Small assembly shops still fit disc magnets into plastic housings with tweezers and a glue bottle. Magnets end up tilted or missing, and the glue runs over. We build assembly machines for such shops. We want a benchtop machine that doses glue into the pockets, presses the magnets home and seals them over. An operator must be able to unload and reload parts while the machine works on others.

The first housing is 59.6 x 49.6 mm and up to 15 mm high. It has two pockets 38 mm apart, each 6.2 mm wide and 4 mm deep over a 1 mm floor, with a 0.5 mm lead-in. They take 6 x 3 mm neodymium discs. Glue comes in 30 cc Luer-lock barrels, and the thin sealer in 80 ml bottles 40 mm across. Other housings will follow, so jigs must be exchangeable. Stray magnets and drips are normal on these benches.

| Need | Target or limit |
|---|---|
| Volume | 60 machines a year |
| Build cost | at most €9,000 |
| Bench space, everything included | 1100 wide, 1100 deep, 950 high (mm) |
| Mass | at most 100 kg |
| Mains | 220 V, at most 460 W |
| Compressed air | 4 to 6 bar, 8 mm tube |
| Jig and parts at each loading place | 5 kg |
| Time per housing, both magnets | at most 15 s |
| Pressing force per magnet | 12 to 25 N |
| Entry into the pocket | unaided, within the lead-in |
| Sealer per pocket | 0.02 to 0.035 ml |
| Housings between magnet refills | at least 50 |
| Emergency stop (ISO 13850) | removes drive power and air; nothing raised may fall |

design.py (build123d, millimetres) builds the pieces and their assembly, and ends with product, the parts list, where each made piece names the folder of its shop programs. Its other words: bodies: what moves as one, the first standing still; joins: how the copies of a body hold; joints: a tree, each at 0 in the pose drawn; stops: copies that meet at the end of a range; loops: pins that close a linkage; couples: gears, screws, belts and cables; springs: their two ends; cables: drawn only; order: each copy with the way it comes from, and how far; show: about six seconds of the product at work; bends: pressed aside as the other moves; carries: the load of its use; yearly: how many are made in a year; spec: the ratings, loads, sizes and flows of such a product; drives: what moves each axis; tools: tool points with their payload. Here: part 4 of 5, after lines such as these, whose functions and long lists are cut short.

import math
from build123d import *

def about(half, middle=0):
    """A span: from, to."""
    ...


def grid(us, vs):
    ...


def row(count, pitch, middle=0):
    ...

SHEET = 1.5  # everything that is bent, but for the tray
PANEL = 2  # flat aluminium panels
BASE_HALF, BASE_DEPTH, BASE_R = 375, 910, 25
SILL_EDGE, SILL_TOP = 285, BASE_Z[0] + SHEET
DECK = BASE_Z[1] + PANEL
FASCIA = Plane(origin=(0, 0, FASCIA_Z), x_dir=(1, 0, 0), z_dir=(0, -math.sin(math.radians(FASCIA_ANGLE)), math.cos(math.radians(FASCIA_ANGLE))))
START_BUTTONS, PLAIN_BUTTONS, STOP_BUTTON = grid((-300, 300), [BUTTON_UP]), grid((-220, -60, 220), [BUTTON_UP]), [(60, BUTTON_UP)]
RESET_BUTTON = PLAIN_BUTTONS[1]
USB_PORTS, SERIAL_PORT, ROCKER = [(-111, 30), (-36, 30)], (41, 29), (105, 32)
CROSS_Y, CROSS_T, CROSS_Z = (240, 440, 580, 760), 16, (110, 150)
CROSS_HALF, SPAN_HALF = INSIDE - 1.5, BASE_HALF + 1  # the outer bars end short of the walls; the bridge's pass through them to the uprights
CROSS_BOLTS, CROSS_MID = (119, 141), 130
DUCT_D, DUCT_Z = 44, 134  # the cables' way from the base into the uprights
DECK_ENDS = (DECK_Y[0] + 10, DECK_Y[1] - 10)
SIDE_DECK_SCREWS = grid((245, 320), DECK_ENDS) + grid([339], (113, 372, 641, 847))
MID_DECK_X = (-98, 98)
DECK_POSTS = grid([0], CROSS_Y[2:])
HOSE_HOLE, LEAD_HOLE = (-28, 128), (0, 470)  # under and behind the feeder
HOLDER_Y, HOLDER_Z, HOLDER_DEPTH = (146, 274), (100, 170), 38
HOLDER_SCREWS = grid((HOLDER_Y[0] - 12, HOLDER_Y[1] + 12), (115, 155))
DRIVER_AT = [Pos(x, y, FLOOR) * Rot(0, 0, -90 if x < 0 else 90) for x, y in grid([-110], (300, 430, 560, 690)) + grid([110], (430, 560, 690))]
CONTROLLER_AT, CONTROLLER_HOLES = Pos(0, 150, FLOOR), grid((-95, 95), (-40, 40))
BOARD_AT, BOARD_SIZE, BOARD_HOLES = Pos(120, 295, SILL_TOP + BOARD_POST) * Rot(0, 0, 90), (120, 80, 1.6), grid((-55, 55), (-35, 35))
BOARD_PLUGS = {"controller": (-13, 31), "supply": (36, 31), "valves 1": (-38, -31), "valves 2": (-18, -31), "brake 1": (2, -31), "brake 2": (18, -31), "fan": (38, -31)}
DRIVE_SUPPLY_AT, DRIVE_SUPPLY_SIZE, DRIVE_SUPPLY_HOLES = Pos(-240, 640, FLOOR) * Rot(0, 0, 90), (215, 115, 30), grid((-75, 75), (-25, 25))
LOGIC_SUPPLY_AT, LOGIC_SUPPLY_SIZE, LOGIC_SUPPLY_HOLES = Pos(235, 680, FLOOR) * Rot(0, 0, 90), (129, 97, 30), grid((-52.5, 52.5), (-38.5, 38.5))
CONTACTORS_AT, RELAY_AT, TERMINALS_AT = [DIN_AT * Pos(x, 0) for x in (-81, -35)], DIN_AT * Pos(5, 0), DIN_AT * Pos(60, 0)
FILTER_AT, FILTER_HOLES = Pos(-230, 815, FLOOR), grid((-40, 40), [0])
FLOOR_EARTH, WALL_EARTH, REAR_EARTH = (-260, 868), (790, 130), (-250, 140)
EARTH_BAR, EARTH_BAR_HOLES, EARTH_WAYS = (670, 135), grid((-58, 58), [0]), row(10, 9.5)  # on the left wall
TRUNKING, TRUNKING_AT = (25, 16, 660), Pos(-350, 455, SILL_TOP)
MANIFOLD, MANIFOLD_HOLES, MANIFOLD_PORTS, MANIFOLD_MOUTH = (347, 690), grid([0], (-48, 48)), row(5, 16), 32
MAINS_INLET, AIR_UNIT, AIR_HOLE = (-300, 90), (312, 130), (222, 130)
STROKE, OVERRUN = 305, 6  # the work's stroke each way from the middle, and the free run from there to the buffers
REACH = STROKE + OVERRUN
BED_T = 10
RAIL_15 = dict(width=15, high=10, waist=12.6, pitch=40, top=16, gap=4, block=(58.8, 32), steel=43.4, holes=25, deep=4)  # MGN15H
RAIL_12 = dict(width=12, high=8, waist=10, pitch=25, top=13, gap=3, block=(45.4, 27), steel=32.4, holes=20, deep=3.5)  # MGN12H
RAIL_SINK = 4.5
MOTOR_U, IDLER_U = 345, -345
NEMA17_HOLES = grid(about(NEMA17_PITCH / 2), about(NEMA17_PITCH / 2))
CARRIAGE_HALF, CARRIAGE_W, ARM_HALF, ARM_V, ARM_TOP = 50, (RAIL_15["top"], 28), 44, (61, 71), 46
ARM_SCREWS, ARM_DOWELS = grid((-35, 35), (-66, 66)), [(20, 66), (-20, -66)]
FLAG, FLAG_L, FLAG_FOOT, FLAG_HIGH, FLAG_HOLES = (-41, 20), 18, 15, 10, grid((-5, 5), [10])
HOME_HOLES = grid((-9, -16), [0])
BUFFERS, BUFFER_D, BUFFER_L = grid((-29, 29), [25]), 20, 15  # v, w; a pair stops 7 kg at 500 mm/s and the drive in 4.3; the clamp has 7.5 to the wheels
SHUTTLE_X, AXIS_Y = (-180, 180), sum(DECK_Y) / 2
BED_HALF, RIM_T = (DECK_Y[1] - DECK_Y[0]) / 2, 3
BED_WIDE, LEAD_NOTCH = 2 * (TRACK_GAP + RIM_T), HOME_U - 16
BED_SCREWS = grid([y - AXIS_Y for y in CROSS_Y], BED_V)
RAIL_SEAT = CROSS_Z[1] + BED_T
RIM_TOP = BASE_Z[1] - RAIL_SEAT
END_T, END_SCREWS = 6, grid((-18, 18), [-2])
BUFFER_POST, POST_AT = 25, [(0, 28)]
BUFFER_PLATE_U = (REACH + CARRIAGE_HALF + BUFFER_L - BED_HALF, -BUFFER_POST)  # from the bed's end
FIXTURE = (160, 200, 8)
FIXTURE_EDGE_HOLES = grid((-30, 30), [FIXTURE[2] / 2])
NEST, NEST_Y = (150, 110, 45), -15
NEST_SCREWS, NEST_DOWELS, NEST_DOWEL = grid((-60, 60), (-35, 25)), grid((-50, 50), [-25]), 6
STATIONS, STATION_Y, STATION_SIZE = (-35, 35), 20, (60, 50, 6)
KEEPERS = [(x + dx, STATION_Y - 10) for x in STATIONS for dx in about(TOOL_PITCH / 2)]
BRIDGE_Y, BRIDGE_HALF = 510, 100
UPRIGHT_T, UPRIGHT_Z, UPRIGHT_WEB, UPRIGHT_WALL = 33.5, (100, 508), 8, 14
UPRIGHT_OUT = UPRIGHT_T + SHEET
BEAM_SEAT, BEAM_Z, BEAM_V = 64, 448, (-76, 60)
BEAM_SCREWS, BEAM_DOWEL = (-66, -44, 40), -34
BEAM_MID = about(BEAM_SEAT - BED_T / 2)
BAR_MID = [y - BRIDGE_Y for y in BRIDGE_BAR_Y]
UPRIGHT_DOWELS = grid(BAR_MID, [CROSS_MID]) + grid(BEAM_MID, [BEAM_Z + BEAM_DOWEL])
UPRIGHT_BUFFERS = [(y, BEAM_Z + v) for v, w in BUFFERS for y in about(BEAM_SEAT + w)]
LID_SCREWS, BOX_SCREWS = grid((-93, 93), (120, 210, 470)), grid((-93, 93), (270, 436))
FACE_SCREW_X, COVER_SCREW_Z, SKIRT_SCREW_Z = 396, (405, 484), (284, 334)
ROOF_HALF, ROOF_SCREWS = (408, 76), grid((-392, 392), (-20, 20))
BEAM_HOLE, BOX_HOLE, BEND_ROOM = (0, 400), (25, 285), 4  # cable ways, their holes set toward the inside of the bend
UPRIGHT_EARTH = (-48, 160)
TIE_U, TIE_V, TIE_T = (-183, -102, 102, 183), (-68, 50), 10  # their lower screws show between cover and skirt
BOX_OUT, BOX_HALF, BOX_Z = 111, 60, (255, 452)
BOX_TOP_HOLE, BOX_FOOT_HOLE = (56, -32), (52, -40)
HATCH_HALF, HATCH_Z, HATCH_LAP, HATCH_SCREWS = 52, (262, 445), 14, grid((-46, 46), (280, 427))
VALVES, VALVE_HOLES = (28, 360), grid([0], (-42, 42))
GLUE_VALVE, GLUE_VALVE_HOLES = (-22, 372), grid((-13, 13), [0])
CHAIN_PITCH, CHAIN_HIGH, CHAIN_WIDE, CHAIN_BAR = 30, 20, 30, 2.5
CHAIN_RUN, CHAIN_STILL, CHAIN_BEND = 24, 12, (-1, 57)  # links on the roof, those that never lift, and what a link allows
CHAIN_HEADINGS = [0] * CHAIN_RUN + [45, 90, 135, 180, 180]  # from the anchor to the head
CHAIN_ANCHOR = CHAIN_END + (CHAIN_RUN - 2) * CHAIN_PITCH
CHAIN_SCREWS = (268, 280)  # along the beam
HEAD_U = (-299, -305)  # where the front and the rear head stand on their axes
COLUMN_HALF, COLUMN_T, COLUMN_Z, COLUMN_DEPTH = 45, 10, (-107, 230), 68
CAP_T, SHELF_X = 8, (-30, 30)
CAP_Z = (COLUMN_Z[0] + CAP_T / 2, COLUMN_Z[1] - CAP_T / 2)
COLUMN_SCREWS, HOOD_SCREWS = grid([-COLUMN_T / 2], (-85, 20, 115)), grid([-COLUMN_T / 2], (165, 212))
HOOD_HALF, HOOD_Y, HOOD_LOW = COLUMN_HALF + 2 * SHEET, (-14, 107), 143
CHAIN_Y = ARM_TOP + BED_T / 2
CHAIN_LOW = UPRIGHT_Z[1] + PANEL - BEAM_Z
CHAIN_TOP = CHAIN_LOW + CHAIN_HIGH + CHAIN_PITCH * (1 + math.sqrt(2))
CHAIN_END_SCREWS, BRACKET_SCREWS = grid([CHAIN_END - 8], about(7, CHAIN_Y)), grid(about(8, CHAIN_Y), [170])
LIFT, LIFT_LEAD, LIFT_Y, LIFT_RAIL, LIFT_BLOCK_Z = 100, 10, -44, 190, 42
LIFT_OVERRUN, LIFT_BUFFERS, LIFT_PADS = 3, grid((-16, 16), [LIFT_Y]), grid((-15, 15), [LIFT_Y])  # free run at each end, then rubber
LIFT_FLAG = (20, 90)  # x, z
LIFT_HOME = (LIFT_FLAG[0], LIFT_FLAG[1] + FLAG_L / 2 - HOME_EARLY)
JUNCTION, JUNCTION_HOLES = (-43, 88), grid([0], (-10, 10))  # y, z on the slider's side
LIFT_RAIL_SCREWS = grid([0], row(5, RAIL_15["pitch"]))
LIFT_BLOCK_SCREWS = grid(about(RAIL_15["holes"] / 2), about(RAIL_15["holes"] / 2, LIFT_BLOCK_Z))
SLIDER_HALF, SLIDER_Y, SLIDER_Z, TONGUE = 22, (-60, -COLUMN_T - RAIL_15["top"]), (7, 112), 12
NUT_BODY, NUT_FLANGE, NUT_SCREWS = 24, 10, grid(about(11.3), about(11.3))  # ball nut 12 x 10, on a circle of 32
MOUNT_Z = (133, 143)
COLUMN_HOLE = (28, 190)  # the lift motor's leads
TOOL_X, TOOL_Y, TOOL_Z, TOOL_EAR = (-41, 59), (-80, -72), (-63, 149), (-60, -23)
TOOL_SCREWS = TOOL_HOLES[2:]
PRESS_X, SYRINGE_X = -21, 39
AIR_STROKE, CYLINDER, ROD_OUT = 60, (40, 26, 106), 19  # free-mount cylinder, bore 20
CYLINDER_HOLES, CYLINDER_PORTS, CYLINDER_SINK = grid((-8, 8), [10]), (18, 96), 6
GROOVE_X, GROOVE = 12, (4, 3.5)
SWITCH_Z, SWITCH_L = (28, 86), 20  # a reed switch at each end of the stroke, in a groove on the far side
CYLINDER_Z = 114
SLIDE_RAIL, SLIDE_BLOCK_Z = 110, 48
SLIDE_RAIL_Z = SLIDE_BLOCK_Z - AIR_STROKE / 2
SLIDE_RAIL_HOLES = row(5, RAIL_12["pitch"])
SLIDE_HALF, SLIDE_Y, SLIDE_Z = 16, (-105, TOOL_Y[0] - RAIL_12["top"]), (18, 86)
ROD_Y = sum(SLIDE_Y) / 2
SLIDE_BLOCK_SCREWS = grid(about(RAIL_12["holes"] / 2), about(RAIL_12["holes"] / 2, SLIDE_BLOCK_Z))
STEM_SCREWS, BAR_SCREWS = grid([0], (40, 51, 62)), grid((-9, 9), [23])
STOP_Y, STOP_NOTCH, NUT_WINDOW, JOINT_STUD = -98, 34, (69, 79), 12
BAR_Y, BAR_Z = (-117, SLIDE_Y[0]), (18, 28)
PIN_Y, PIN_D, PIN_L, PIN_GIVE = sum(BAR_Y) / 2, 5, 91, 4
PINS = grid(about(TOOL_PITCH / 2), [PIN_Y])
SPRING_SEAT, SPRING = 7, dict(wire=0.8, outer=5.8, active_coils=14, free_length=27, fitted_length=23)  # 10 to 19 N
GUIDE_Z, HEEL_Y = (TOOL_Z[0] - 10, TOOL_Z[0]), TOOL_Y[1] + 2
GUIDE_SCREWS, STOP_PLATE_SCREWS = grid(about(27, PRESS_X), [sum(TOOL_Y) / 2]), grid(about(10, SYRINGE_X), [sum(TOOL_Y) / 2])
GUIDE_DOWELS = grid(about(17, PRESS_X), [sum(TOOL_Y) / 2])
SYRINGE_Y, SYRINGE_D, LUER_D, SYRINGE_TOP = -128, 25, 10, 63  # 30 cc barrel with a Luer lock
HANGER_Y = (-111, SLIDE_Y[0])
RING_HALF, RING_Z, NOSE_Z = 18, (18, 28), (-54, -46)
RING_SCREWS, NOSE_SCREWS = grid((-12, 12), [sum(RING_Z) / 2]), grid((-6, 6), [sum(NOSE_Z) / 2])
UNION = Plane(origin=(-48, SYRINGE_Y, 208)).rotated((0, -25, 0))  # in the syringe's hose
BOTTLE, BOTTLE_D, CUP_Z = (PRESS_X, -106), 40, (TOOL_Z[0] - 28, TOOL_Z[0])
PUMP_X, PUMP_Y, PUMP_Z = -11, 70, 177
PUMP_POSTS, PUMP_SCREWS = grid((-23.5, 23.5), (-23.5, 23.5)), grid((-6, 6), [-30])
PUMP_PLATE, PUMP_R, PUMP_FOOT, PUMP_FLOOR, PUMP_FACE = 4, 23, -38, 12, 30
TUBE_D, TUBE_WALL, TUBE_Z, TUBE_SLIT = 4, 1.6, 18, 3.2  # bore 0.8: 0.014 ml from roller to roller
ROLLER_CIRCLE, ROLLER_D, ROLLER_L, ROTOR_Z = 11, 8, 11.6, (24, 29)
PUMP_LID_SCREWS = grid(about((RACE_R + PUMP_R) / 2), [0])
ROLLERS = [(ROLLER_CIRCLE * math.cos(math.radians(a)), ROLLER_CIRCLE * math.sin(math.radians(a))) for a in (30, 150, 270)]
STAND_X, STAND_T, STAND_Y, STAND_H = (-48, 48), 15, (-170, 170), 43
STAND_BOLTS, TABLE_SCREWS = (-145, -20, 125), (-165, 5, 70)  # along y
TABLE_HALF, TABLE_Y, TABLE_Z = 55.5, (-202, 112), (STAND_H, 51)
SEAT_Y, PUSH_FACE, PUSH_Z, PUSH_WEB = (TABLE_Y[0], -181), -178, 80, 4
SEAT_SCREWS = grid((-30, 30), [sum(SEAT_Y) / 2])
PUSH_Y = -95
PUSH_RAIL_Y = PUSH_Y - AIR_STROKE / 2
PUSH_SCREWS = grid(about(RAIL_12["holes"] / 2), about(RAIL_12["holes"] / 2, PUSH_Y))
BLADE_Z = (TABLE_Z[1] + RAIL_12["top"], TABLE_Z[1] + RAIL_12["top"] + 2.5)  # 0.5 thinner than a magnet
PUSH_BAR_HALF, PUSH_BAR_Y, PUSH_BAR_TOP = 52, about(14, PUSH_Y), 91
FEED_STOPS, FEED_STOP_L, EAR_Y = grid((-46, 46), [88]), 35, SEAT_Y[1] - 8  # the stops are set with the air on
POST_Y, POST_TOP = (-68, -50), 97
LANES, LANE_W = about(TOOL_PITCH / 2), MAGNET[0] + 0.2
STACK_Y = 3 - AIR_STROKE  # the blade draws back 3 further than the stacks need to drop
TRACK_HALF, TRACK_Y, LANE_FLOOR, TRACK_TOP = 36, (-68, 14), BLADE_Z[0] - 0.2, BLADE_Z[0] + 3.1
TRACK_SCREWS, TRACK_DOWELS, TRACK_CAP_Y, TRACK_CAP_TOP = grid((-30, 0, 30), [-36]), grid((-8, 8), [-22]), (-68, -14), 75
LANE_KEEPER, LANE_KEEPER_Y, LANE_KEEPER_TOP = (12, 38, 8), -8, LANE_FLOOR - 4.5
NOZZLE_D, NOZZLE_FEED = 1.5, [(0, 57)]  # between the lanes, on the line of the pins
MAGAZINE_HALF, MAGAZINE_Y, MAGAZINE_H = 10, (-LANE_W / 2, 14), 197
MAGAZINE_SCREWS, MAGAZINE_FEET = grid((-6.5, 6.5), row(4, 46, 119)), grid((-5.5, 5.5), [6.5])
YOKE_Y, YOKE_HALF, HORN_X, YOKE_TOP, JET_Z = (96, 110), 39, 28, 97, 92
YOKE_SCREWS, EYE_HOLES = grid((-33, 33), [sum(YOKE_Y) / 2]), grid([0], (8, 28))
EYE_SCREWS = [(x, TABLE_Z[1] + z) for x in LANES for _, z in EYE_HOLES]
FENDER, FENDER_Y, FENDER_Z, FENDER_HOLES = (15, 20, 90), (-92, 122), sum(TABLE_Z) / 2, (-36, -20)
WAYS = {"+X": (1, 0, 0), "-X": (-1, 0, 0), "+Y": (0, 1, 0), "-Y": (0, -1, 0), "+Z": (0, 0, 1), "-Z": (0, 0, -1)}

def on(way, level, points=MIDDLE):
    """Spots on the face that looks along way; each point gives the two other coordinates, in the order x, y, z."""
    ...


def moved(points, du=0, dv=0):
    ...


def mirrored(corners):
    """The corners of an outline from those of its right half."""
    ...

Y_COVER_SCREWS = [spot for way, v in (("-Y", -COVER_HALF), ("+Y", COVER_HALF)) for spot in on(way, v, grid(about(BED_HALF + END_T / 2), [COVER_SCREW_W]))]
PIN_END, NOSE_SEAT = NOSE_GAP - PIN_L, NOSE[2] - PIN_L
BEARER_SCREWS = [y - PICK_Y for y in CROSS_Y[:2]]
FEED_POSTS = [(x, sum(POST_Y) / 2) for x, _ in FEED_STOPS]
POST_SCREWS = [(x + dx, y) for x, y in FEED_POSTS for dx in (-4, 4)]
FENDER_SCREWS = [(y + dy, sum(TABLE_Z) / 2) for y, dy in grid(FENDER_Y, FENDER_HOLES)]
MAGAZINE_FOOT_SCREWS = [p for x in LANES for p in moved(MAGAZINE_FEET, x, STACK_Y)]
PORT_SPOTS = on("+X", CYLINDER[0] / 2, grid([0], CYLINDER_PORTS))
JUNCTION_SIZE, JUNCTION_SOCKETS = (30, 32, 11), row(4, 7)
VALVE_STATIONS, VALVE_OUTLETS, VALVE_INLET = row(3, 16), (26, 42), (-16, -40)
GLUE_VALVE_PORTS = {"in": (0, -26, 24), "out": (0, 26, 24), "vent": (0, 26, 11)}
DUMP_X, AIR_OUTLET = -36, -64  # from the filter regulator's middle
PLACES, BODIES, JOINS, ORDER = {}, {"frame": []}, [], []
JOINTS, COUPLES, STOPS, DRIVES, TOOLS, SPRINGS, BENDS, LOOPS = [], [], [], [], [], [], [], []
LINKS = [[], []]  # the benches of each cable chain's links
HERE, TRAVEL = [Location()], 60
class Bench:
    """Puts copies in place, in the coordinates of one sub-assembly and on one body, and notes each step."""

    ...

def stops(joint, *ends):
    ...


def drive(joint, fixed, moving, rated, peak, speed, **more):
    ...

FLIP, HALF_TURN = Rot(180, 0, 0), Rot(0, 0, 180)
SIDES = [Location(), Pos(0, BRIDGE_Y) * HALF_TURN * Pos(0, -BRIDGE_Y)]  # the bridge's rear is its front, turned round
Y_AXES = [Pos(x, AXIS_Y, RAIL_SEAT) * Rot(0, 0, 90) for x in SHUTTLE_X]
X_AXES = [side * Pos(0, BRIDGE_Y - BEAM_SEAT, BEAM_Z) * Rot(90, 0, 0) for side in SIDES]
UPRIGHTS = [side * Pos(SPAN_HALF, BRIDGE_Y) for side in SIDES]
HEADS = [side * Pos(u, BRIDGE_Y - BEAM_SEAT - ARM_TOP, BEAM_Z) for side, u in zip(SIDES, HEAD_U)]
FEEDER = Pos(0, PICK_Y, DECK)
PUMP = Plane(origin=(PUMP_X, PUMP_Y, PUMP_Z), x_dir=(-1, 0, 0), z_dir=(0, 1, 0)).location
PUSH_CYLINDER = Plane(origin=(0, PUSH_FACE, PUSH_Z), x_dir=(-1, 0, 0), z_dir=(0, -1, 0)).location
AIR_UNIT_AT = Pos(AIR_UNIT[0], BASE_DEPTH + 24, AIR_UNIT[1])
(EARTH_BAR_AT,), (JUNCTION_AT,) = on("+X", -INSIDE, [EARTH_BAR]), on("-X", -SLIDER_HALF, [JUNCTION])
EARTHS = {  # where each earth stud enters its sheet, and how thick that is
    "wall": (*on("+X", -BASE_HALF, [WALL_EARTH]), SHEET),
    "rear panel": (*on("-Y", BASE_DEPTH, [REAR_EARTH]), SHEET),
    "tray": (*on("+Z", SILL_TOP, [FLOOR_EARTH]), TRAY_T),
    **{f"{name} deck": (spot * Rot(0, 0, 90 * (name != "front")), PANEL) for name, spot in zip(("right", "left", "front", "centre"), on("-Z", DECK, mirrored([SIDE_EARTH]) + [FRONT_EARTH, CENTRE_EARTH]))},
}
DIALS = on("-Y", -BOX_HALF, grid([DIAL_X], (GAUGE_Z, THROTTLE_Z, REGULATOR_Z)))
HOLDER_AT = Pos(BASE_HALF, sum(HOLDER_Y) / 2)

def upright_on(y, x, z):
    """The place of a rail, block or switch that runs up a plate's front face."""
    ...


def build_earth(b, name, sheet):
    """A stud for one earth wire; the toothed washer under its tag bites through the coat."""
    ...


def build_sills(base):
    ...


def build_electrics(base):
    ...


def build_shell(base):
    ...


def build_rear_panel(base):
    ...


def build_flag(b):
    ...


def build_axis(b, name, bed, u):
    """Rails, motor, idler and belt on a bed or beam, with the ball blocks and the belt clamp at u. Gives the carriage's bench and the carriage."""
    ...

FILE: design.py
def build_shuttle(base, name, frame):
    b = base.aside().at(frame)
    _, carriage = build_axis(b, name, "Y bed", -STROKE)
    for side, turn, at in (("front", HALF_TURN, -OVERRUN), ("rear", Location(), STROKE + REACH)):
        end = b.at(turn * Pos(BED_HALF, 0))
        unit = end.aside()
        unit.put("Y end plate")
        unit.put("Buffer post", on("-X", 0, POST_AT))
        unit.put("Button screw M4x12", on("+X", END_T, POST_AT))
        unit.put("Buffer plate", way="-X")
        unit.put("Cap screw M4x16", on("-X", BUFFER_PLATE_U[0], POST_AT))
        stops(name, (at, carriage, unit.put("Buffer", on("-X", BUFFER_PLATE_U[0], BUFFERS))[0]))
        end.mount(unit, f"{name} end {side}", "+Z")
        end.put("Sunk screw M4x16", on("+X", END_T, END_SCREWS))
    base.mount(b, name + " axis", "+Z", travel=140)
    base.at(frame).put("Cap screw M5x14", on("+Z", -5, BED_SCREWS))


def build_deck(b):
    feeder = b.at(FEEDER)
    feeder.put("Feeder bearer", on("+Z", 0, grid(STAND_X, [0])))
    feeder.put("Cap screw M5x20", on("+Z", -PANEL - 13, grid(STAND_X, BEARER_SCREWS)))
    b.put("Deck post", on("+Z", CROSS_Z[1], DECK_POSTS))
    level = Pos(0, 0, DECK - PANEL / 2)
    for name, piece, place, way_in in (
        ("right deck", "Side deck", level, dict(path=[[24, 0, 0], [0, 0, TRAVEL]])),
        ("left deck", "Side deck", level * Rot(0, 180, 0), dict(path=[[-24, 0, 0], [0, 0, TRAVEL]])),
        ("front deck", "Front deck", level, dict(path=[[0, -165, 0], [0, 0, TRAVEL]])),
        ("centre deck", "Centre deck", level, dict(way="+Z")),
    ):
        unit = b.aside()
        build_earth(unit, name, unit.put(piece, [place]))
        b.mount(unit, name, **way_in)
    b.put("Grommet 14", on("+Z", DECK, [HOSE_HOLE, LEAD_HOLE]))
    b.put("Button screw M4x8", on("+Z", DECK, mirrored(SIDE_DECK_SCREWS) + grid(MID_DECK_X, DECK_ENDS) + DECK_POSTS))


def build_fixture(base, name, frame, loaded):
    axis = base.at(frame)
    axis.put("Y cover")
    axis.put("Button screw M3x8", Y_COVER_SCREWS, travel=30)
    arms = axis.at(Pos(-STROKE, 0, ARM_TOP), name)
    b = arms.at(Rot(0, 0, -90))
    plate = b.put("Fixture plate")
    arms.put("Cap screw M5x14", on("+Z", FIXTURE[2] - 5, ARM_SCREWS))
    TOOLS.append({"on": plate, "at": b.point(0, 0, FIXTURE[2]), "payload_kg": 5})
    if not loaded:
        b.put("Set screw M3x4", on("-Y", -FIXTURE[1] / 2, FIXTURE_EDGE_HOLES))
    b = b.at(Pos(0, NEST_Y, FIXTURE[2]))
    b.put("Dowel 6x16", on("+Z", -8, NEST_DOWELS), join=(plate, "press"))
    nest = b.put("Nest")
    floor = NEST[2] - STATION_SIZE[2]
    b.put("Dowel 6x10", on("+Z", floor - 10, KEEPERS), join=(nest, "glue"))  # mild steel keepers draw the magnets off the pins
    b.put("Cap screw M4x30", on("+Z", NEST[2] - 22, NEST_SCREWS))
    if loaded:
        b.put("Workpiece", on("+Z", floor, grid(STATIONS, [STATION_Y])), join=(nest, "rests"))


def build_upright(b, side):
    """It comes with its dowels in, which find the bars' and beams' ends before a screw is drawn. Gives its buffers."""
    unit = b.aside()
    upright = unit.put("Upright")
    unit.put("Dowel 5x16", on("-X", UPRIGHT_WEB, UPRIGHT_DOWELS), join=(upright, "press"))
    unit.put(f"Grommet {DUCT_D}", on("+X", UPRIGHT_WEB, [(0, DUCT_Z)] + moved([BEAM_HOLE], dv=-BEND_ROOM)))
    for part, up in (("Lock washer", 0), ("Earth tag", 0.5), ("Button screw M4x8", 1.3)):
        unit.put(part, on("+X", UPRIGHT_WEB + up, [UPRIGHT_EARTH]))
    buffers = unit.put("Buffer", on("-X", 0, UPRIGHT_BUFFERS))
    b.mount(unit, side + " upright", "+X")
    b.put("Cap screw M8x25", on("+X", UPRIGHT_WEB, grid(BAR_MID, CROSS_BOLTS)))
    return buffers


def build_bridge(base):
    right, left = (base.at(frame) for frame in UPRIGHTS)
    girder, carriages = base.aside(), []  # both beams are tied into one on the bench
    for name, axis, u in zip(("x1", "x2"), X_AXES, HEAD_U):
        unit = base.aside().at(axis)
        carriages.append(build_axis(unit, name, "Beam", u)[1])
        girder.at(axis).mount(unit, name + " axis", "+Z", travel=160)
        if name == "x1":
            girder.put("Beam tie", [Pos(x, BRIDGE_Y, BEAM_Z) for x in TIE_U], "+Y")
        girder.at(axis).put("Button screw M5x20", on("+Z", 0, grid(TIE_U, TIE_V)))
    beam_screws = on("+X", UPRIGHT_WEB, moved(grid(BEAM_MID, BEAM_SCREWS), dv=BEAM_Z))
    buffers = [build_upright(right, "right")]
    base.mount(girder, "girder", "-X")
    right.put("Cap screw M5x20", beam_screws)
    buffers.append(build_upright(left, "left"))
    left.put("Cap screw M5x20", beam_screws)
    for k, name in enumerate(("x1", "x2")):
        stops(name, (-REACH - HEAD_U[k], carriages[k], buffers[1 - k][1]), (REACH - HEAD_U[k], carriages[k], buffers[k][0]))
    build_side_box(right, "right")
    build_side_box(left, "left")
    roof = base.at(Pos(0, BRIDGE_Y, UPRIGHT_Z[1]))
    roof.put("Roof")
    roof.put("Button screw M4x10", on("+Z", PANEL, ROOF_SCREWS))
    for side in SIDES:
        b = base.at(side * Pos(0, BRIDGE_Y - BRIDGE_HALF))
        b.put("Bridge cover", way="-Y")
        b.put("Skirt", way="-Y")
        b.put("Button screw M4x10", on("-Y", -PANEL, grid(about(FACE_SCREW_X), COVER_SCREW_Z + SKIRT_SCREW_Z)))


def build_side_box(b, side):
    unit = b.aside()
    lid = unit.put("Upright lid")
    screws = moved(VALVE_HOLES, *VALVES) + moved(GLUE_VALVE_HOLES, *GLUE_VALVE) * (side == "right")
    unit.put("Clinch nut M4", on("-X", UPRIGHT_T, screws), join=(lid, "press"))
    unit.put("Grommet 40", on("+X", UPRIGHT_OUT, moved([BOX_HOLE], dv=-BEND_ROOM)))
    unit.put(side.capitalize() + " valves", on("+X", UPRIGHT_OUT, [VALVES]))
    if side == "right":
        unit.put("Glue valve", on("+X", UPRIGHT_OUT, [GLUE_VALVE]))
    unit.put("Button screw M4x8", on("+X", UPRIGHT_OUT + 4, screws))
    b.mount(unit, side + " lid", "+X")
    b.put("Button screw M4x8", on("+X", UPRIGHT_OUT, LID_SCREWS))
    unit = b.aside()
    box = unit.put("Gauge box" if side == "right" else "Valve box", [Pos(UPRIGHT_OUT, 0)])
    unit.put("Clinch nut M3", on("-X", BOX_OUT - SHEET, HATCH_SCREWS), join=(box, "press"), travel=90)
    unit.put("Grommet 32", on("+Z", BOX_Z[1], [BOX_TOP_HOLE]))
    if side == "right":
        unit.put("Grommet 16", on("-Z", BOX_Z[0], [BOX_FOOT_HOLE]))
        gauge, throttle, regulator = (unit.at(spot) for spot in DIALS)
        case, dial, pointer = gauge.put("Gauge"), gauge.also("Gauge dial"), gauge.also("Gauge pointer")
        JOINS.extend([[dial, case, "press"], [pointer, dial, "press"]])
        gauge.put("Gauge ring", on("-Z", -SHEET))
        throttle.put("Throttle")
        throttle.put("Throttle nut", on("-Z", -SHEET))
        regulator.put("Regulator", way="-Z")
        regulator.put("Regulator nut")
    b.mount(unit, side + " box", "+X")
    b.put("Button screw M4x10", on("+X", UPRIGHT_OUT + SHEET, BOX_SCREWS))
    b.put("Box hatch", [Pos(BOX_OUT, 0)], "+X")
    b.put("Button screw M3x6", on("+X", BOX_OUT + SHEET, HATCH_SCREWS))


def build_cylinder(b, moving, out, way):
    """An air cylinder on the bench's origin, its rod out by so much, with the lock nut against what it moves. Each port throttles its exhaust."""
    unit, near = b.aside(), WAYS[way][1]
    body = unit.put("Air cylinder")
    unit.also("Cylinder switch", [Pos(-GROOVE_X, near * (GROOVE[1] - CYLINDER[1]) / 2, z) for z in SWITCH_Z])
    rod_end = unit.at(Pos(0, 0, -out), moving)
    rod = rod_end.also("Piston rod")
    rod_end.put("Thin nut M6", on("+Z", 8 - ROD_OUT + 2 * bool(out)), "-Z")
    for spot, turn in zip(PORT_SPOTS, (90, 0 if out else 90)):
        unit.put("Flow control", [spot * Rot(0, 0, turn)])
        unit.also("Flow needle", [spot])
    b.mount(unit, moving + " cylinder", "+Z")
    b.put("Cap screw M5x30", on(way, near * (CYLINDER[1] / 2 - CYLINDER_SINK), CYLINDER_HOLES))
    drive(moving, body, rod, 130, 157, 200)  # bore 20 at 5 bar: pull, push
    return body, rod


def build_air_slide(plate, name, x):
    b = plate.at(Pos(x, 0))
    b.put("Slide rail", upright_on(TOOL_Y[0], 0, SLIDE_RAIL_Z))
    b.put("Cap screw M3x10", on("-Y", TOOL_Y[0] - RAIL_12["high"] + RAIL_SINK, moved(grid([0], SLIDE_RAIL_HOLES), dv=SLIDE_RAIL_Z)))
    moving = b.joint(name, "slide", (0, SLIDE_Y[1], SLIDE_BLOCK_Z), "-Z", range=[0, AIR_STROKE])
    moving.put("Ball block 12", upright_on(TOOL_Y[0], 0, SLIDE_BLOCK_Z), "-X", travel=140)
    slide = moving.put("Air slide", way="-Y")
    moving.put("Cap screw M3x12", on("-Y", SLIDE_Y[0] + 3, SLIDE_BLOCK_SCREWS))
    return moving, slide


def build_air_drive(plate, name, x):
    moving = plate.at(Pos(x, ROD_Y), name)
    moving.put("Floating joint", on("+Z", SLIDE_Z[1]))
    moving.slip("Thin nut M6", on("-Z", NUT_WINDOW[1]), (0, 0, -5.5), (0, -TRAVEL, 0))
    body, rod = build_cylinder(plate.at(Pos(x, ROD_Y, CYLINDER_Z) * Rot(0, 0, 180 * (x < 0))), name, 0, "+Y" if x < 0 else "-Y")
    stops(name, (0, rod, body))


def build_stop(plate, name, slide, x, screws, stop):
    """The screws of the plate under an air slide, and the stop that ends its stroke."""
    plate.put("Cap screw M4x12", on("-Z", GUIDE_Z[0] + 4.5, screws))
    spot = on("+Z", STOP_NOTCH - AIR_STROKE, [(x, STOP_Y)])
    plate.put(stop, spot, "-Z")
    stops(name, (AIR_STROKE, slide, plate.also(stop + " bumper", spot)))


def build_press(plate):
    slide, carrier = build_air_slide(plate, "press", PRESS_X)
    unit = plate.aside()
    guide = unit.put("Guide plate")
    unit.put("Pin bush", on("+Z", GUIDE_Z[0], moved(PINS, PRESS_X)), "-Z", (guide, "press"))
    unit.put("Dowel 3x12", on("+Z", GUIDE_Z[1] - 7, GUIDE_DOWELS), join=(guide, "press"))
    plate.mount(unit, "pin guide", "-Z")
    build_stop(plate, "press", carrier, PRESS_X, GUIDE_SCREWS, "Long stop")
    unit = slide.aside()
    bar = unit.put("Press bar")
    top = BAR_Z[0] + SPRING_SEAT - SPRING["fitted_length"]
    for k, (x, y) in enumerate(PINS):
        b = unit.at(Pos(x, y))
        name = f"pin {k + 1}"
        spring = b.put("Press spring", on("+Z", top), "-Z")
        moving = b.aside().joint(name, "slide", (0, 0, top), "+Z", range=[0, PIN_GIVE], holds_by="load")
        pin = moving.put("Press pin", on("+Z", top))
        moving.put("Pin nose", on("+Z", top + NOSE_SEAT), "-Z", (pin, "press"))
        sleeve = moving.at(body="press").put("Spring sleeve", on("+Z", BAR_Z[0]), join=(bar, "press"))
        collar = moving.put("Pin collar", on("+Z", top), join=(pin, "press"))
        b.mount(moving, name, "-Z")
        stops(name, (0, collar, sleeve), (PIN_GIVE, pin, sleeve))
        SPRINGS.append({"copy": spring, "from": [name, b.point(0, 0, top)], "to": ["press", b.point(0, 0, BAR_Z[0] + SPRING_SEAT)]})
    slide.mount(unit, "press tool", path=slide.path((0, 0, 30), (0, -TRAVEL, 0)))  # its pins, lowered into the bushes, line it up
    slide.put("Cap screw M4x16", on("-Y", BAR_Y[0] + 4, STEM_SCREWS))
    slide.put("Cap screw M4x20", on("-Y", BAR_Y[0], BAR_SCREWS))
    build_air_drive(plate, "press", PRESS_X)
    TOOLS.append({"on": bar, "at": slide.point(0, PIN_Y, top - PIN_L), "payload_kg": 2})


def build_doser(plate, name):
    slide, carrier = build_air_slide(plate, name, SYRINGE_X)
    build_air_drive(plate, name, SYRINGE_X)
    plate.put("Stop plate", way="-Z")
    build_stop(plate, name, carrier, SYRINGE_X, STOP_PLATE_SCREWS, "Short stop")
    rings = [("Nose ring", NOSE_SCREWS, NOSE_Z, LUER_D), ("Barrel ring", RING_SCREWS, RING_Z, SYRINGE_D)][: 1 + (name == "syringe")]
    unit = slide.aside()
    hanger = unit.put("Syringe hanger")
    for ring, screws, _, _ in rings:
        unit.put(ring, way="-Y")
        unit.put("Sunk screw M3x12", on("+Y", HANGER_Y[1], screws))
    slide.mount(unit, name + " holder", "-Y")
    slide.put("Sunk screw M4x16", on("-Y", HANGER_Y[0], STEM_SCREWS))
    b = slide.at(Pos(0, SYRINGE_Y))
    unit = b.aside()
    barrel = unit.put("Syringe" if name == "syringe" else "Glue pen")
    unit.also("Needle" if name == "syringe" else "Pen needle", on("+Z", NOSE_Z[0] - 2))
    if name == "syringe":
        unit.put("Syringe adapter", on("+Z", SYRINGE_TOP), join=(barrel, "press"))
        unit.steps[-1]["turn"] = {"at": b.point(0, 0, SYRINGE_TOP), "axis": b.way("+Z"), "angle": 90}
    b.mount(unit, name + " barrel", "+Z", 130)
    for _, _, zs, d in rings:
        b.put("Cap screw M4x12", on("+X", d / 2 + 12, [(0, sum(zs) / 2)]))
    if name == "syringe":
        b.put("Button screw M4x6", on("-Y", -SYRINGE_D / 2 - 6, [(0, sum(RING_Z) / 2)]))
    TOOLS.append({"on": hanger, "at": b.point(0, 0, NOSE_Z[0] - 28), "payload_kg": 2})


def build_pump(head):
    b = head.at(PUMP)
    b.put("Pump post", on("+Z", -PUMP_Y, PUMP_POSTS))
    unit = b.aside()
    motor = unit.put("Pump motor")
    moving = unit.joint("pump", "hinge", (0, 0, TUBE_Z), "+Z")
    drive("pump", motor, moving.also("Pump shaft"), 0.27, 0.55, 600)
    unit.put("Pump plate")
    unit.put("Sunk screw M3x8", on("+Z", PUMP_PLATE, NEMA17_HOLES))
    b.mount(unit, "pump motor", "+Z")
    b.put("Sunk screw M3x12", on("+Z", PUMP_PLATE, PUMP_POSTS))
    housing = b.put("Pump housing")
    b.put("Cap screw M3x16", on("+Z", TUBE_Z - 1.5, PUMP_SCREWS))
    unit = b.aside().at(body="pump")
    rotor = unit.put("Pump rotor")
    unit.put("Dowel 3x16", on("+Z", ROTOR_Z[1] - 16, ROLLERS), "-Z", (rotor, "press"))
    rollers = [unit.joint(f"roller {k}", "hinge", (*at, TUBE_Z), "+Z").put("Pump roller", on("+Z", PUMP_FLOOR + 0.2, [at]), "-Z") for k, at in enumerate(ROLLERS, 1)]
    b.mount(unit, "pump rotor", "+Z")
    b.at(body="pump").put("Set screw M3x4", on("+Y", 6, [(0, 22)]))
    tube = b.lay("Pump tube", "wound")
    JOINS.append([tube, housing, "snap"])
    BENDS.extend([tube, roller] for roller in rollers)
    b.put("Pump lid")
    b.put("Button screw M2.5x8", on("+Z", PUMP_FACE + PANEL, PUMP_LID_SCREWS))


def bends_of(headings):
    return [0] + [after - before for before, after in zip(headings, headings[1:])]


def build_chain(head, k):
    """Each link hangs on the next, the last on the head; the links that never lift close the loop."""
    bodies = ["frame"] * CHAIN_STILL + [f"{head.body} link {n}" for n in range(CHAIN_STILL + 1, len(CHAIN_HEADINGS))] + [head.body]
    b = head.at(Pos(CHAIN_ANCHOR, CHAIN_Y, CHAIN_LOW + CHAIN_HIGH / 2) * HALF_TURN, "frame")
    b.lay("Chain anchor")
    links, bends = LINKS[k], bends_of(CHAIN_HEADINGS)
    links.append(b)
    for body, bend in zip(bodies[1:], bends[1:]):
        links.append(links[-1].at(Pos(CHAIN_PITCH, 0) * Rot(0, -bend, 0), body))
        links[-1].lay("Chain end" if body == head.body else "Chain link")
    for n in range(len(links) - 1, CHAIN_STILL, -1):
        links[n].joint(bodies[n - 1], "hinge", (0, 0, 0), "+Y", range=[end - bends[n] for end in CHAIN_BEND], limp=True)
    first = links[CHAIN_STILL]
    LOOPS.append({"between": [first.body, "frame"], "at": first.point(0, 0, 0), "axis": first.way("+Y")})
    head.at(body="frame").put("Button screw M3x10", on("+Z", CHAIN_LOW + CHAIN_BAR, grid([u - HEAD_U[k] for u in CHAIN_SCREWS], [CHAIN_Y])))


def build_head(base, k):
    axis, name = f"x{k + 1}", f"z{k + 1}"
    head = base.at(HEADS[k], axis)
    b = head.aside()
    b.put("Column plate")
    b.put("Lift rail", upright_on(-COLUMN_T, 0, 0))
    b.put("Cap screw M3x12", on("-Y", -COLUMN_T - RAIL_15["high"] + RAIL_SINK, LIFT_RAIL_SCREWS))
    lift = b.joint(name, "slide", (0, SLIDER_Y[1], LIFT_BLOCK_Z), "-Z", range=[-LIFT_OVERRUN, LIFT + LIFT_OVERRUN])
    lift.put("Ball block 15", upright_on(-COLUMN_T, 0, LIFT_BLOCK_Z), "-X", travel=190)
    home = b.at(upright_on(-COLUMN_T, *LIFT_HOME)[0])
    home.put("Home switch")
    home.put("Button screw M3x8", on("+Z", 3, HOME_HOLES))
    unit = lift.aside()
    slider = unit.put("Lift slider")
    build_flag(unit.at(upright_on(SLIDER_Y[1], *LIFT_FLAG)[0]))
    unit.put("Switch junction", [JUNCTION_AT])
    unit.at(JUNCTION_AT).put("Button screw M3x16", on("+Z", JUNCTION_SIZE[2], JUNCTION_HOLES))
    nut = unit.put("Ball nut", on("+Z", SLIDER_Z[1], [(0, LIFT_Y)]))
    unit.put("Cap screw M4x16", on("+Z", SLIDER_Z[1] + NUT_FLANGE, moved(NUT_SCREWS, dv=LIFT_Y)))
    b.mount(unit, name + " slider", "-Y")
    lift.put("Cap screw M3x30", on("-Y", SLIDER_Y[0] + 7.5, LIFT_BLOCK_SCREWS))
    unit = b.aside()
    unit.put("Lift mount")
    buffers = unit.put("Lift buffer", on("-Z", MOUNT_Z[0], LIFT_BUFFERS))
    face = [Pos(0, LIFT_Y, MOUNT_Z[1]) * FLIP]
    motor = unit.put("Lift motor", face, "-Z", travel=180)
    unit.also("Lift brake", face)
    screw = unit.joint(name + " screw", "hinge", (0, LIFT_Y, MOUNT_Z[1]), "+Z").also("Lift screw", face)
    unit.put("Cap screw M3x10", on("-Z", MOUNT_Z[0] + 4, moved(NEMA17_HOLES, dv=LIFT_Y)))
    b.mount(unit, name + " motor", "+Z", travel=260)
    b.put("Cap screw M4x16", on("+Y", -4, grid(SHELF_X, [sum(MOUNT_Z) / 2])))
    caps = b.put("Column cap", [Pos(0, 0, z) for z in CAP_Z], "-Y")
    b.put("Button screw M3x16", on("+Y", 0, grid(SHELF_X, CAP_Z)))
    pads = b.put("Lift pad", on("-Z", CAP_Z[0] + CAP_T / 2, LIFT_PADS), "-Z", (caps[0], "glue"))
    head.mount(b, name + " column", "-Y")
    head.put("Cap screw M5x14", on("-Y", 5 - COLUMN_T, ARM_SCREWS))
    COUPLES.append({"follows": name + " screw", "drive": name, "ratio": 360 / LIFT_LEAD, "between": [screw, nut], "unit": True})
    stops(name, (-LIFT_OVERRUN, nut, buffers[0]), (LIFT + LIFT_OVERRUN, slider, pads[0]))
    drive(name, motor, screw, 105, 300, 180, brake=True)  # a third of 0.55 N m, and all of it, on a lead of 10

    head.put("Column cover", way="-Y", travel=90)
    head.put("Button screw M3x8", on("-X", SHEET - HOOD_HALF, COLUMN_SCREWS) + on("+X", HOOD_HALF - SHEET, COLUMN_SCREWS))
    if k:
        build_pump(head)
    build_chain(head, k)
    head.put("Button screw M3x10", on("-Z", CHAIN_TOP - CHAIN_BAR, CHAIN_END_SCREWS), travel=30)
    unit = head.aside()
    hood = unit.put("Hood")
    unit.put("Clinch nut M3", on("+X", SHEET - HOOD_HALF, BRACKET_SCREWS), join=(hood, "press"))
    unit.put("Chain bracket", way="-X")
    unit.put("Button screw M3x6", on("-X", -HOOD_HALF - SHEET, BRACKET_SCREWS))
    head.mount(unit, name + " hood", "+Z", travel=100)
    head.put("Button screw M3x8", on("-X", -HOOD_HALF, HOOD_SCREWS) + on("+X", HOOD_HALF, HOOD_SCREWS))
    head.put("Lock nut M3", on("+Z", CHAIN_TOP + SHEET, CHAIN_END_SCREWS))

    plate = head.at(body=name)
    plate.put("Tool plate", way="-Y")
    plate.put("Cap screw M5x12", on("-Y", TOOL_Y[0] + 5, TOOL_SCREWS))
    if k:
        cup = plate.put("Bottle cup", way="-Z")
        plate.put("Cap screw M4x30", on("-Z", CUP_Z[0] + 4.5, GUIDE_SCREWS))
    else:
        build_press(plate)
        plate.at(body="syringe").put("Hose union", [UNION.location], "-Y")
    build_doser(plate, ("syringe", "needle")[k])
    if k:
        plate.put("Glue bottle", on("+Z", CUP_Z[1] - 24, [BOTTLE]), join=(cup, "rests"))

def build_feeder(base):
    deck = base.at(FEEDER)
    deck.put("Feeder stand", on("+Z", 0, grid(STAND_X, [0])))
    deck.put("Cap screw M5x40", on("+Z", STAND_H - 15, grid(STAND_X, STAND_BOLTS)))
    b = deck.aside()
    table = b.put("Feeder table")
    b.put("Stop post", on("+Z", 0, [(x, 0) for x, _ in FEED_POSTS]))
    b.put("Sensor yoke")
    b.put("Cap screw M3x10", on("-Z", TABLE_Z[0] + 4, POST_SCREWS + YOKE_SCREWS))
    b.put("Magnet sensor", on("+Z", TABLE_Z[1], grid(LANES, YOKE_Y[:1])), "-Y")
    b.put("Cap screw M3x25", on("-Y", YOKE_Y[0] - 19, EYE_SCREWS))
    jet = on("+X", YOKE_HALF, [(sum(YOKE_Y) / 2, JET_Z)])
    b.put("Jet throttle", jet)
    b.also("Jet needle", jet)
    b.put("Hose fitting", on("-X", HORN_X, [(sum(YOKE_Y) / 2, JET_Z)]), travel=30)
    b.put("Slide rail", [Pos(0, PUSH_RAIL_Y, TABLE_Z[1]) * Rot(0, 0, 90)])
    b.put("Cap screw M3x10", on("+Z", TABLE_Z[1] + RAIL_12["high"] - RAIL_SINK, moved(grid([0], SLIDE_RAIL_HOLES), dv=PUSH_RAIL_Y)))
    pusher = b.joint("pusher", "slide", (0, PUSH_Y, BLADE_Z[0]), "+Y", range=[-AIR_STROKE, 0])
    pusher.put("Ball block 12", [Pos(0, PUSH_Y, TABLE_Z[1]) * Rot(0, 0, 90)], "-X", travel=140)
    b.put("Cylinder seat")
    b.put("Cap screw M4x12", on("+Z", TABLE_Z[1] + 5, SEAT_SCREWS))
    b.put("Dowel 5x30", on("+Z", TABLE_Z[0], TRACK_DOWELS), join=(table, "press"))
    unit = b.aside()
    track = unit.put("Track")
    unit.put("Lane keeper", on("+Z", LANE_KEEPER_TOP, grid(LANES, [LANE_KEEPER_Y])), "-Z", (track, "glue"))
    unit.put("Hose fitting", on("+Y", TRACK_Y[1], NOZZLE_FEED))
    b.mount(unit, "track", "+Z")
    bumpers = []
    for inward, outward, face, tip in (("+Y", "-Y", EAR_Y, PUSH_BAR_Y[0] - AIR_STROKE), ("-Y", "+Y", POST_Y[1], PUSH_BAR_Y[1])):
        b.put("Feed stop", on(inward, tip, FEED_STOPS))
        bumpers.append(b.also("Feed stop bumper", on(inward, tip, FEED_STOPS)))
        b.put("Thin nut M5", on(outward, face, FEED_STOPS))
    pusher.put("Blade")
    bar = pusher.put("Push bar")
    stops("pusher", (-AIR_STROKE, bar, bumpers[0]), (0, bar, bumpers[1]))
    pusher.put("Cap screw M3x25", on("+Z", PUSH_BAR_TOP - 5, PUSH_SCREWS))
    build_cylinder(b.at(PUSH_CYLINDER), "pusher", AIR_STROKE, "-Y")
    pusher.put("Nut M6", on("+Y", PUSH_BAR_Y[0] + PUSH_WEB, [(0, PUSH_Z)]))
    unit = b.aside()
    unit.put("Track cap")
    for x in LANES:
        column = unit.at(Pos(x, STACK_Y, TRACK_CAP_TOP))
        column.put("Magazine")
        column.put("Magazine strip", way="-Y")
        column.put("Button screw M3x6", on("-Y", MAGAZINE_Y[0] - SHEET, MAGAZINE_SCREWS))
    unit.put("Cap screw M4x12", on("-Z", TRACK_TOP + 4.5, MAGAZINE_FOOT_SCREWS))
    b.mount(unit, "magazines", "+Z")
    b.put("Cap screw M4x30", on("+Z", TRACK_CAP_TOP, TRACK_SCREWS))
    deck.mount(b, "feeder", "+Z")
    deck.put("Cap screw M4x12", on("+Z", TABLE_Z[1] - 4.5, grid(STAND_X, TABLE_SCREWS)))
    for way in ("-X", "+X"):
        side = WAYS[way][0]
        deck.put("Fender", [Pos(side * (TABLE_HALF + FENDER[0] / 2), y, FENDER_Z) * Rot(0, 90 - 90 * side, 0) for y in FENDER_Y], "+X")
        deck.put("Button screw M3x6", on(way, side * (TABLE_HALF + SHEET), FENDER_SCREWS))
    deck.put("Magnet", on("+Z", LANE_FLOOR, grid(LANES, [0])), join=(track, "rests"))
    deck.put("Magnet stack", on("+Z", BLADE_Z[1], grid(LANES, [STACK_Y])), travel=220)


def build_pendant(b):
    b.put("Holder pad", [HOLDER_AT], "+X", ("Shell wall-1", "glue"))
    holder = b.put("Pendant holder", [HOLDER_AT], "+X")
    b.put("Button screw M4x8", on("+X", BASE_HALF + SHEET, HOLDER_SCREWS))
    b.put("Pendant", [HOLDER_AT * Pos(0, 0, HOLDER_Z[0] + SHEET)], join=(holder, "rests"), travel=80)


shop = Bench()
build_shell(shop)
build_sills(shop)
build_electrics(shop)
build_rear_panel(shop)
build_shuttle(shop, "y1", Y_AXES[0])
build_shuttle(shop, "y2", Y_AXES[1])
build_deck(shop)
build_feeder(shop)
build_fixture(shop, "y1", Y_AXES[0], loaded=True)
build_fixture(shop, "y2", Y_AXES[1], loaded=False)
build_bridge(shop)
build_head(shop, 0)
build_head(shop, 1)
build_pendant(shop)


# ---------------------------------------------------------------- cables and hoses
CABLES = []
POWER, SIGNAL, HOSE = "black rubber", "grey plastic", "#dfe3e8 plastic"
LIVE, NEUTRAL, EARTH = "#6b3f22 plastic", "#2a5cb8 plastic", "#9ab82e plastic"


def via(b, *points):
    """Corners of a cable's run, on a bench's body."""
    return [(b.body, Vector(b.point(*p)), None) for p in points]


def cable(d, finish, *legs, r=0):
    """A cable along straight runs with round corners."""
    corners = [corner for leg in legs for corner in leg]
    runs = [b[1] - a[1] for a, b in zip(corners, corners[1:])]
    heads = [run.normalized() for run in runs]
    turns = [0] + [0 if c[2] else math.tan(math.radians(a.get_angle(b)) / 2) for c, a, b in zip(corners[1:], heads, heads[1:])] + [0]
    room = [run.length / max(a + b, 1e-9) for run, a, b in zip(runs, turns, turns[1:])]
    through, last = [], None
    for k, (body, point, heading) in enumerate(corners):
        before, after = max(k - 1, 0), min(k, len(runs) - 1)
        reach = turns[k] * min(r or 5 * d, room[before], room[after])
        for p, way in [(point, heading)] if heading else [(point - heads[before] * reach, heads[before]), (point + heads[after] * reach, heads[after])]:
            if last is None or (p - last).length > 1:
                through.append([body, [round(v, 2) for v in p], [round(v, 4) for v in way]])
                last = p
    CABLES.append({"d": d, "finish": finish, "through": through})


def across(start, end):
    """Joins two tails, each from its terminal up to the same level over the floor."""
    a, b = start[-1][1], end[-1][1]
    return start + (via(shop, (a.X, b.Y, a.Z)) if min(abs(a.X - b.X), abs(a.Y - b.Y)) > 55 else []) + end[::-1]


def tail(place, x, y, z, way, level, out=24):
    """A cable's end, from a terminal on the side of a unit, out and up to the level."""
    turn = place * Pos(Vector(x, y, z) + Vector(WAYS[way]) * out)
    return via(shop.at(place), (x, y, z)) + via(shop, tuple(turn.position), (turn.position.X, turn.position.Y, level))


def top_tail(place, x, y, z, level):
    p = (place * Pos(x, y, z)).position
    return via(shop, tuple(p), (p.X, p.Y, level))


def driver_tail(axis, x, level):
    return tail(DRIVERS[axis], x, 37.5, 9, "+Y", level)


def controller_tail(x, side, level):
    return tail(CONTROLLER_AT, x, 54 * side, 9, "+Y" if side > 0 else "-Y", level, 18)


def board_tail(plug, level):
    return top_tail(BOARD_AT, *BOARD_PLUGS[plug], BOARD_SIZE[2], level)


LOW, MID, HIGH, TOP = 70, 80, 92, 104  # the levels at which leads cross the base
DRIVERS = dict(zip(("pump", "z2", "x2", "y1", "z1", "x1", "y2"), DRIVER_AT))
DUCT_X = (UPRIGHT_WEB + UPRIGHT_T) / 2


def duct(k, lane, level, hole=BOX_HOLE):
    """The way from the base up an upright, as far as a hole."""
    dy, dz = lane
    inside, x, z = -60 - 3 * dz, DUCT_X - dz, DUCT_Z - 2 * BEND_ROOM + dz
    return via(shop.at(UPRIGHTS[k]), (inside, dy, level), (inside, dy, z), (x, dy, z), (x, hole[0] + dy, hole[1] + dz))


def to_duct(start, k, lane, hole=BOX_HOLE):
    return across(start, duct(k, lane, start[-1][1].Z, hole)[::-1])


def over_box(k, lane):
    """From the hole in an upright's lid, up past the valves."""
    dy, dz = lane
    return via(shop.at(UPRIGHTS[k]), (97 - dz, BOX_HOLE[0] + dy, BOX_HOLE[1] + dz), (97 - dz, 12 + dy, 398))


def along_chain(k, lane):
    """Out of a side box, and through the cable chain to its head."""
    dy, dz = lane
    x, y = BOX_TOP_HOLE[0] + dz, BOX_TOP_HOLE[1] - dy
    way = via(shop.at(UPRIGHTS[k]), (x, y, 434), (x, y, 478), (x, y, 531 + dz), (-20, CHAIN_Y - BEAM_SEAT - ARM_TOP - dy, BEAM_Z + CHAIN_LOW + CHAIN_HIGH / 2 + dz))
    links = LINKS[k][:12:4] + LINKS[k][12:-1]
    return way + [(b.body, Vector(b.point(CHAIN_PITCH / 2, dy, dz)), Vector(b.way("+X"))) for b in links] + via(LINKS[k][-1], (CHAIN_PITCH / 2, dy, dz))


def earth_tail(place, t):
    return via(shop.at(place), (18, 0, t + 2.7), (32, 0, t + 2.7), (32, 0, t + 20))


def wire_earths():
    """Each wire has a way of its own on the earth bar."""
    x, z = MAINS_INLET
    (spot,) = on("+X", UPRIGHT_WEB, [UPRIGHT_EARTH])
    tails = {name: earth_tail(*stud) for name, stud in EARTHS.items()}
    tails["rear panel"][-1:] = via(shop, (REAR_EARTH[0] + 32, 862, REAR_EARTH[1]))
    ends = [earth_tail(frame * spot, 0) + via(shop.at(frame), (30, -9, 119), (-70, -9, 119)) for frame in UPRIGHTS]
    ends += [*tails.values(), via(shop, (x, 878, z + 7), (x, 862, z + 7))]
    for way, end in zip(EARTH_WAYS, sorted(ends, key=lambda end: end[-1][1].Y), strict=True):
        clamp = via(shop.at(EARTH_BAR_AT), (way, -5, 6), (way, TOP - EARTH_BAR[1], 6))
        cable(3, EARTH, across(end + via(shop, (end[-1][1].X, end[-1][1].Y, TOP)), clamp))


def wire_supplies():
    (x, z), (u, v), (middle, _, low) = MAINS_INLET, ROCKER, TRUNKING_AT.position + (0, 0, TRUNKING[1] / 2)
    for side, core in ((-1, LIVE), (1, NEUTRAL)):  # double-insulated cores
        pin, tab, up, out, back = x + 7 * side, v + 5.5 * side, 55 + 2 * side, middle - 5 + 2 * side, middle + 5 + 2 * side
        cable(3, core, via(shop, (pin, 878, z + 3), (pin, 850, z + 3), (out, 812, low), (out, 100, low), (-290, 100, up), (-150, 86, up), (u, 86, up), (u, 64, tab), (u, 48, tab)))
        to_filter = via(shop, (u + 10, 48, tab), (u + 10, 64, tab), (u + 10, 90, up), (-150, 90, up), (-290, 108, up), (back, 108, low), (back, 815 - 8 * side, low))
        cable(3, core, to_filter, via(shop.at(FILTER_AT), (-70, -8 * side, 18), (-34, -8 * side, 18)))
    first, second = CONTACTORS_AT
    cable(6, POWER, across(tail(FILTER_AT, 34, -8, 18, "+X", HIGH, 61), top_tail(first, -18, -22, 43, HIGH)))
    cable(6, POWER, across(top_tail(first, -18, 22, 43, TOP), top_tail(second, -18, 22, 43, TOP)))
    cable(6, POWER, top_tail(second, -18, -22, 43, HIGH), via(shop, (-33, 739.5, HIGH)), top_tail(DRIVE_SUPPLY_AT, 99.5, 28.5, 18, HIGH)[::-1])
    for contactor, x in zip(CONTACTORS_AT, (-2.8, -8.4)):  # coil and mirror contact
        cable(4, POWER, across(top_tail(RELAY_AT, x, 34, 60, 96), top_tail(contactor, 18, 22, 43, 96)))
    cable(6, POWER, tail(FILTER_AT, 34, 8, 18, "+X", LOW, 91), via(shop, (-105, 868, LOW), (254, 868, LOW)), top_tail(LOGIC_SUPPLY_AT, 56.5, -19, 18, LOW)[::-1])
    cable(6, POWER, top_tail(DRIVE_SUPPLY_AT, 99.5, -19, 18, LOW), via(shop, (52, 739.5, LOW)), top_tail(TERMINALS_AT, -27.9, -21, 32, LOW)[::-1])
    for x, axis in zip(row(7, 6.2), DRIVERS):
        cable(5, POWER, across(top_tail(TERMINALS_AT, x + 3.1, -21, 32, LOW), driver_tail(axis, 14, LOW)))
        cable(4, SIGNAL, across(controller_tail(2 * x, 1, MID), driver_tail(axis, -25, MID)))
    for y, end in ((0, controller_tail(72, 1, LOW)), (19, tail(RELAY_AT, 6, -41, 20, "-Y", LOW, 18))):
        cable(4, POWER, across(top_tail(LOGIC_SUPPLY_AT, 56.5, y, 18, LOW), end))
    cable(4, POWER, across(top_tail(RELAY_AT, -8.4, -34, 60, HIGH), board_tail("supply", HIGH)))
    cable(4, SIGNAL, across(top_tail(RELAY_AT, -2.8, -34, 60, HIGH), controller_tail(31, 1, HIGH)))
    cable(5, SIGNAL, across(controller_tail(64, 1, MID), board_tail("controller", MID)))
    cable(3, POWER, across(board_tail("fan", 100), via(shop, (40, 896, 100), (64, 896, 100), (64, 820, 100))))


def wire_fascia():
    fascia = shop.at(FASCIA.location)
    for x, up in START_BUTTONS + PLAIN_BUTTONS:
        end = top_tail(RELAY_AT, 2.8, -34, 60, 100) if (x, up) == RESET_BUTTON else controller_tail(x / 4.2, -1, 60)
        cable(4, SIGNAL, via(fascia, (x, up, -37), (x, up, -62)), end[::-1])
    (x, up), = STOP_BUTTON
    cable(5, SIGNAL, via(fascia, (x, up, -34), (x, up, -62)), top_tail(RELAY_AT, 8.4, -34, 60, 100)[::-1])
    for (x, z), y, to in ((USB_PORTS[0], 51.5, -80), (USB_PORTS[1], 51.5, -36), (SERIAL_PORT, 36, 41)):
        cable(4, SIGNAL, via(shop, (x, y, z), (x, 62, z), (to, 88, 38), (to, 106, 38)))


def wire_axes():
    for k, (x, axis) in enumerate(zip(SHUTTLE_X, ("y1", "y2"))):
        side, bed = 2 * k - 1, shop.at(Y_AXES[k])
        cable(6, POWER, via(bed, (MOTOR_U - 34, 0, -BED_T - 69)), via(shop, (x, 690 + 30 * side, 81)), driver_tail(axis, 30, 81)[::-1])
        notch = via(bed, (LEAD_NOTCH, FLAG[1] + 6, 2), (LEAD_NOTCH, 44, RIM_TOP - 1.6), (LEAD_NOTCH, 64, RIM_TOP - 1.6), (LEAD_NOTCH, 64, MID - RAIL_SEAT))
        cable(3, SIGNAL, notch, controller_tail(45 * side, -1, MID)[::-1], r=10)
    for k, axis in enumerate(("x1", "x2")):
        b, side = shop.at(UPRIGHTS[k]), 1 - 2 * k
        cable(6, POWER, to_duct(driver_tail(axis, 30, MID), k, (-12, 0), BEAM_HOLE), via(b, (-110, -12, BEAM_HOLE[1]), (-110, 15, BEAM_Z), (MOTOR_U - 34 - SPAN_HALF, 15, BEAM_Z)))
        cable(3, SIGNAL, to_duct(controller_tail(44 * side, 1, MID), k, (13, 3), BEAM_HOLE), via(b, (-14, 13, 403), (-14, 13, 360), (-14, 68, 360), (-14, 68, 440), (-14, 66, 462)))


def wire_head(k):
    head, side = shop.at(HEADS[k], f"x{k + 1}"), 1 - 2 * k
    x, z = COLUMN_HOLE
    leads = [
        (6, POWER, driver_tail(f"z{k + 1}", 30, MID), (-3, 6), (-7, -2), [(-35, 58, 126), (x - 2, 58, 126), (x - 2, 58, z - 2), (x - 2.5, -36, z - 3)]),
        (3, POWER, board_tail(f"brake {k + 1}", MID), (-8.5, 6), (-1.7, -2), [(-35, 52.7, 130), (x + 3, 52.7, 130), (x + 3, 52.7, z + 3), (x + 5, LIFT_Y, z + 3), (x + 5, LIFT_Y, z + 26), (20, LIFT_Y, z + 26)]),
        (3, SIGNAL, controller_tail(50 * side, 1, MID), (8.5, 6), (1.7, -2), [(-35, 49.3, 130), (x + 4, 49.3, 130), (x + 4, 49.3, z - 2), (x + 4, -22, z - 2), (40.5, -22, 150), (40.5, -12, LIFT_HOME[1] - 12), (LIFT_HOME[0] + 6, -12, LIFT_HOME[1] - 12)]),
        (6, POWER, driver_tail("pump", 30, MID), (3, 6), (7, -2), [(-64, 44, 126), (-41.5, 22, 120), (-41.5, 28, 160), (-39.5, 28, 172)]),
    ]
    for d, finish, start, lane, chain_lane, end in leads[: 3 + k]:
        cable(d, finish, to_duct(start, k, lane), over_box(k, lane), along_chain(k, chain_lane), via(head, *end))


def wire_switches(k):
    """The cylinders' switches plug into the junction on the slider; its cable hangs in a loop inside the column."""
    head, lift = (shop.at(HEADS[k], f"{axis}{k + 1}") for axis in "xz")
    junction, (_, long, high), back = lift.at(JUNCTION_AT), JUNCTION_SIZE, ROD_Y + CYLINDER[1] / 2
    for socket, (x, z) in zip(JUNCTION_SOCKETS, grid((PRESS_X + GROOVE_X, SYRINGE_X - GROOVE_X)[k:], SWITCH_Z)):
        lane, gap = 0.4 * socket, (TOOL_Y[1] - COLUMN_DEPTH) / 2
        way = via(lift, (x, back, CYLINDER_Z + z + 9), (x, gap, CYLINDER_Z + z + 9), (lane, gap, 132), (lane, gap, 124), (lane, -63, 119), (-30, -63, 119))
        cable(2, SIGNAL, way, via(junction, (socket, -long / 2 - 12, high / 2), (socket, -long / 2, high / 2)), r=6)
    x, lane, chain_lane = -SLIDER_HALF - high / 2, ((3, 6), (-3, 0))[k], (7, (-2, 3.5)[k])
    loop = via(head, (-45, 44, 124), (0, 30, 112), (0, -18, 112), (x - 6, -18, 100), (x - 6, -16, -42), (x, JUNCTION[0], -42))
    cable(4, SIGNAL, to_duct(controller_tail(38 - 76 * k, 1, MID), k, lane), over_box(k, lane), along_chain(k, chain_lane), loop, via(junction, (0, long / 2, high / 2)))


def outlet(k, station, port):
    x, y = UPRIGHT_OUT + VALVE_OUTLETS[port], VALVES[0] + VALVE_STATIONS[station]
    return via(shop.at(UPRIGHTS[k]), (x, y, VALVES[1] + 37), (x, y, VALVES[1] + 54 + 3 * station))


def air_tail(port, level=MID):
    return top_tail(Pos(*MANIFOLD, SILL_TOP), 0, MANIFOLD_PORTS[port], MANIFOLD_MOUTH, level)


def pipe_supply():
    (x, z), y, unit = AIR_HOLE, AIR_UNIT_AT.position.Y, shop.at(AIR_UNIT_AT)
    cable(8, HOSE, via(unit, (AIR_OUTLET, 0, 0)), via(shop, (x, y, z + 1.7), (x, 850, z + 1.7), (MANIFOLD[0], 800, HIGH)), air_tail(4, HIGH)[::-1], r=24)
    for side, start, end in ((-1, [(-14, 0, -45), (-70, 0, -45)], controller_tail(68, 1, HIGH)), (1, [(DUMP_X - 11, -8, 30), (-75, -8, 30)], top_tail(RELAY_AT, 8.4, 34, 60, 96))):
        lane = x + 1.6 * side  # the pressure switch's lead, and the dump valve's
        cable(3, SIGNAL, across(via(unit, *start) + via(shop, (lane, y - 8, z - 4), (lane, 872, z - 4), (lane, 872, end[-1][1].Z)), end))


def wire_box(k):
    b, (y, z) = shop.at(UPRIGHTS[k]), BOX_HOLE
    cable(5, SIGNAL, to_duct(board_tail(f"valves {k + 1}", MID), k, (3, 0)), via(b, (66, y + 3, z), (66, y + 3, VALVES[1] - 35)))
    inlet_y, inlet_z = moved([VALVE_INLET], *VALVES)[0]
    cable(6, HOSE, to_duct(air_tail(2 + k), k, (-3, -6)), via(b, (86, y - 3, z - 6), (86, inlet_y, inlet_z), (UPRIGHT_OUT + 26, inlet_y, inlet_z)), r=22)


def glue_port(port, out=0):
    x, y, z = GLUE_VALVE_PORTS[port]
    return via(shop.at(UPRIGHTS[0] * on("+X", UPRIGHT_OUT, [GLUE_VALVE])[0]), (x, y + out, z))
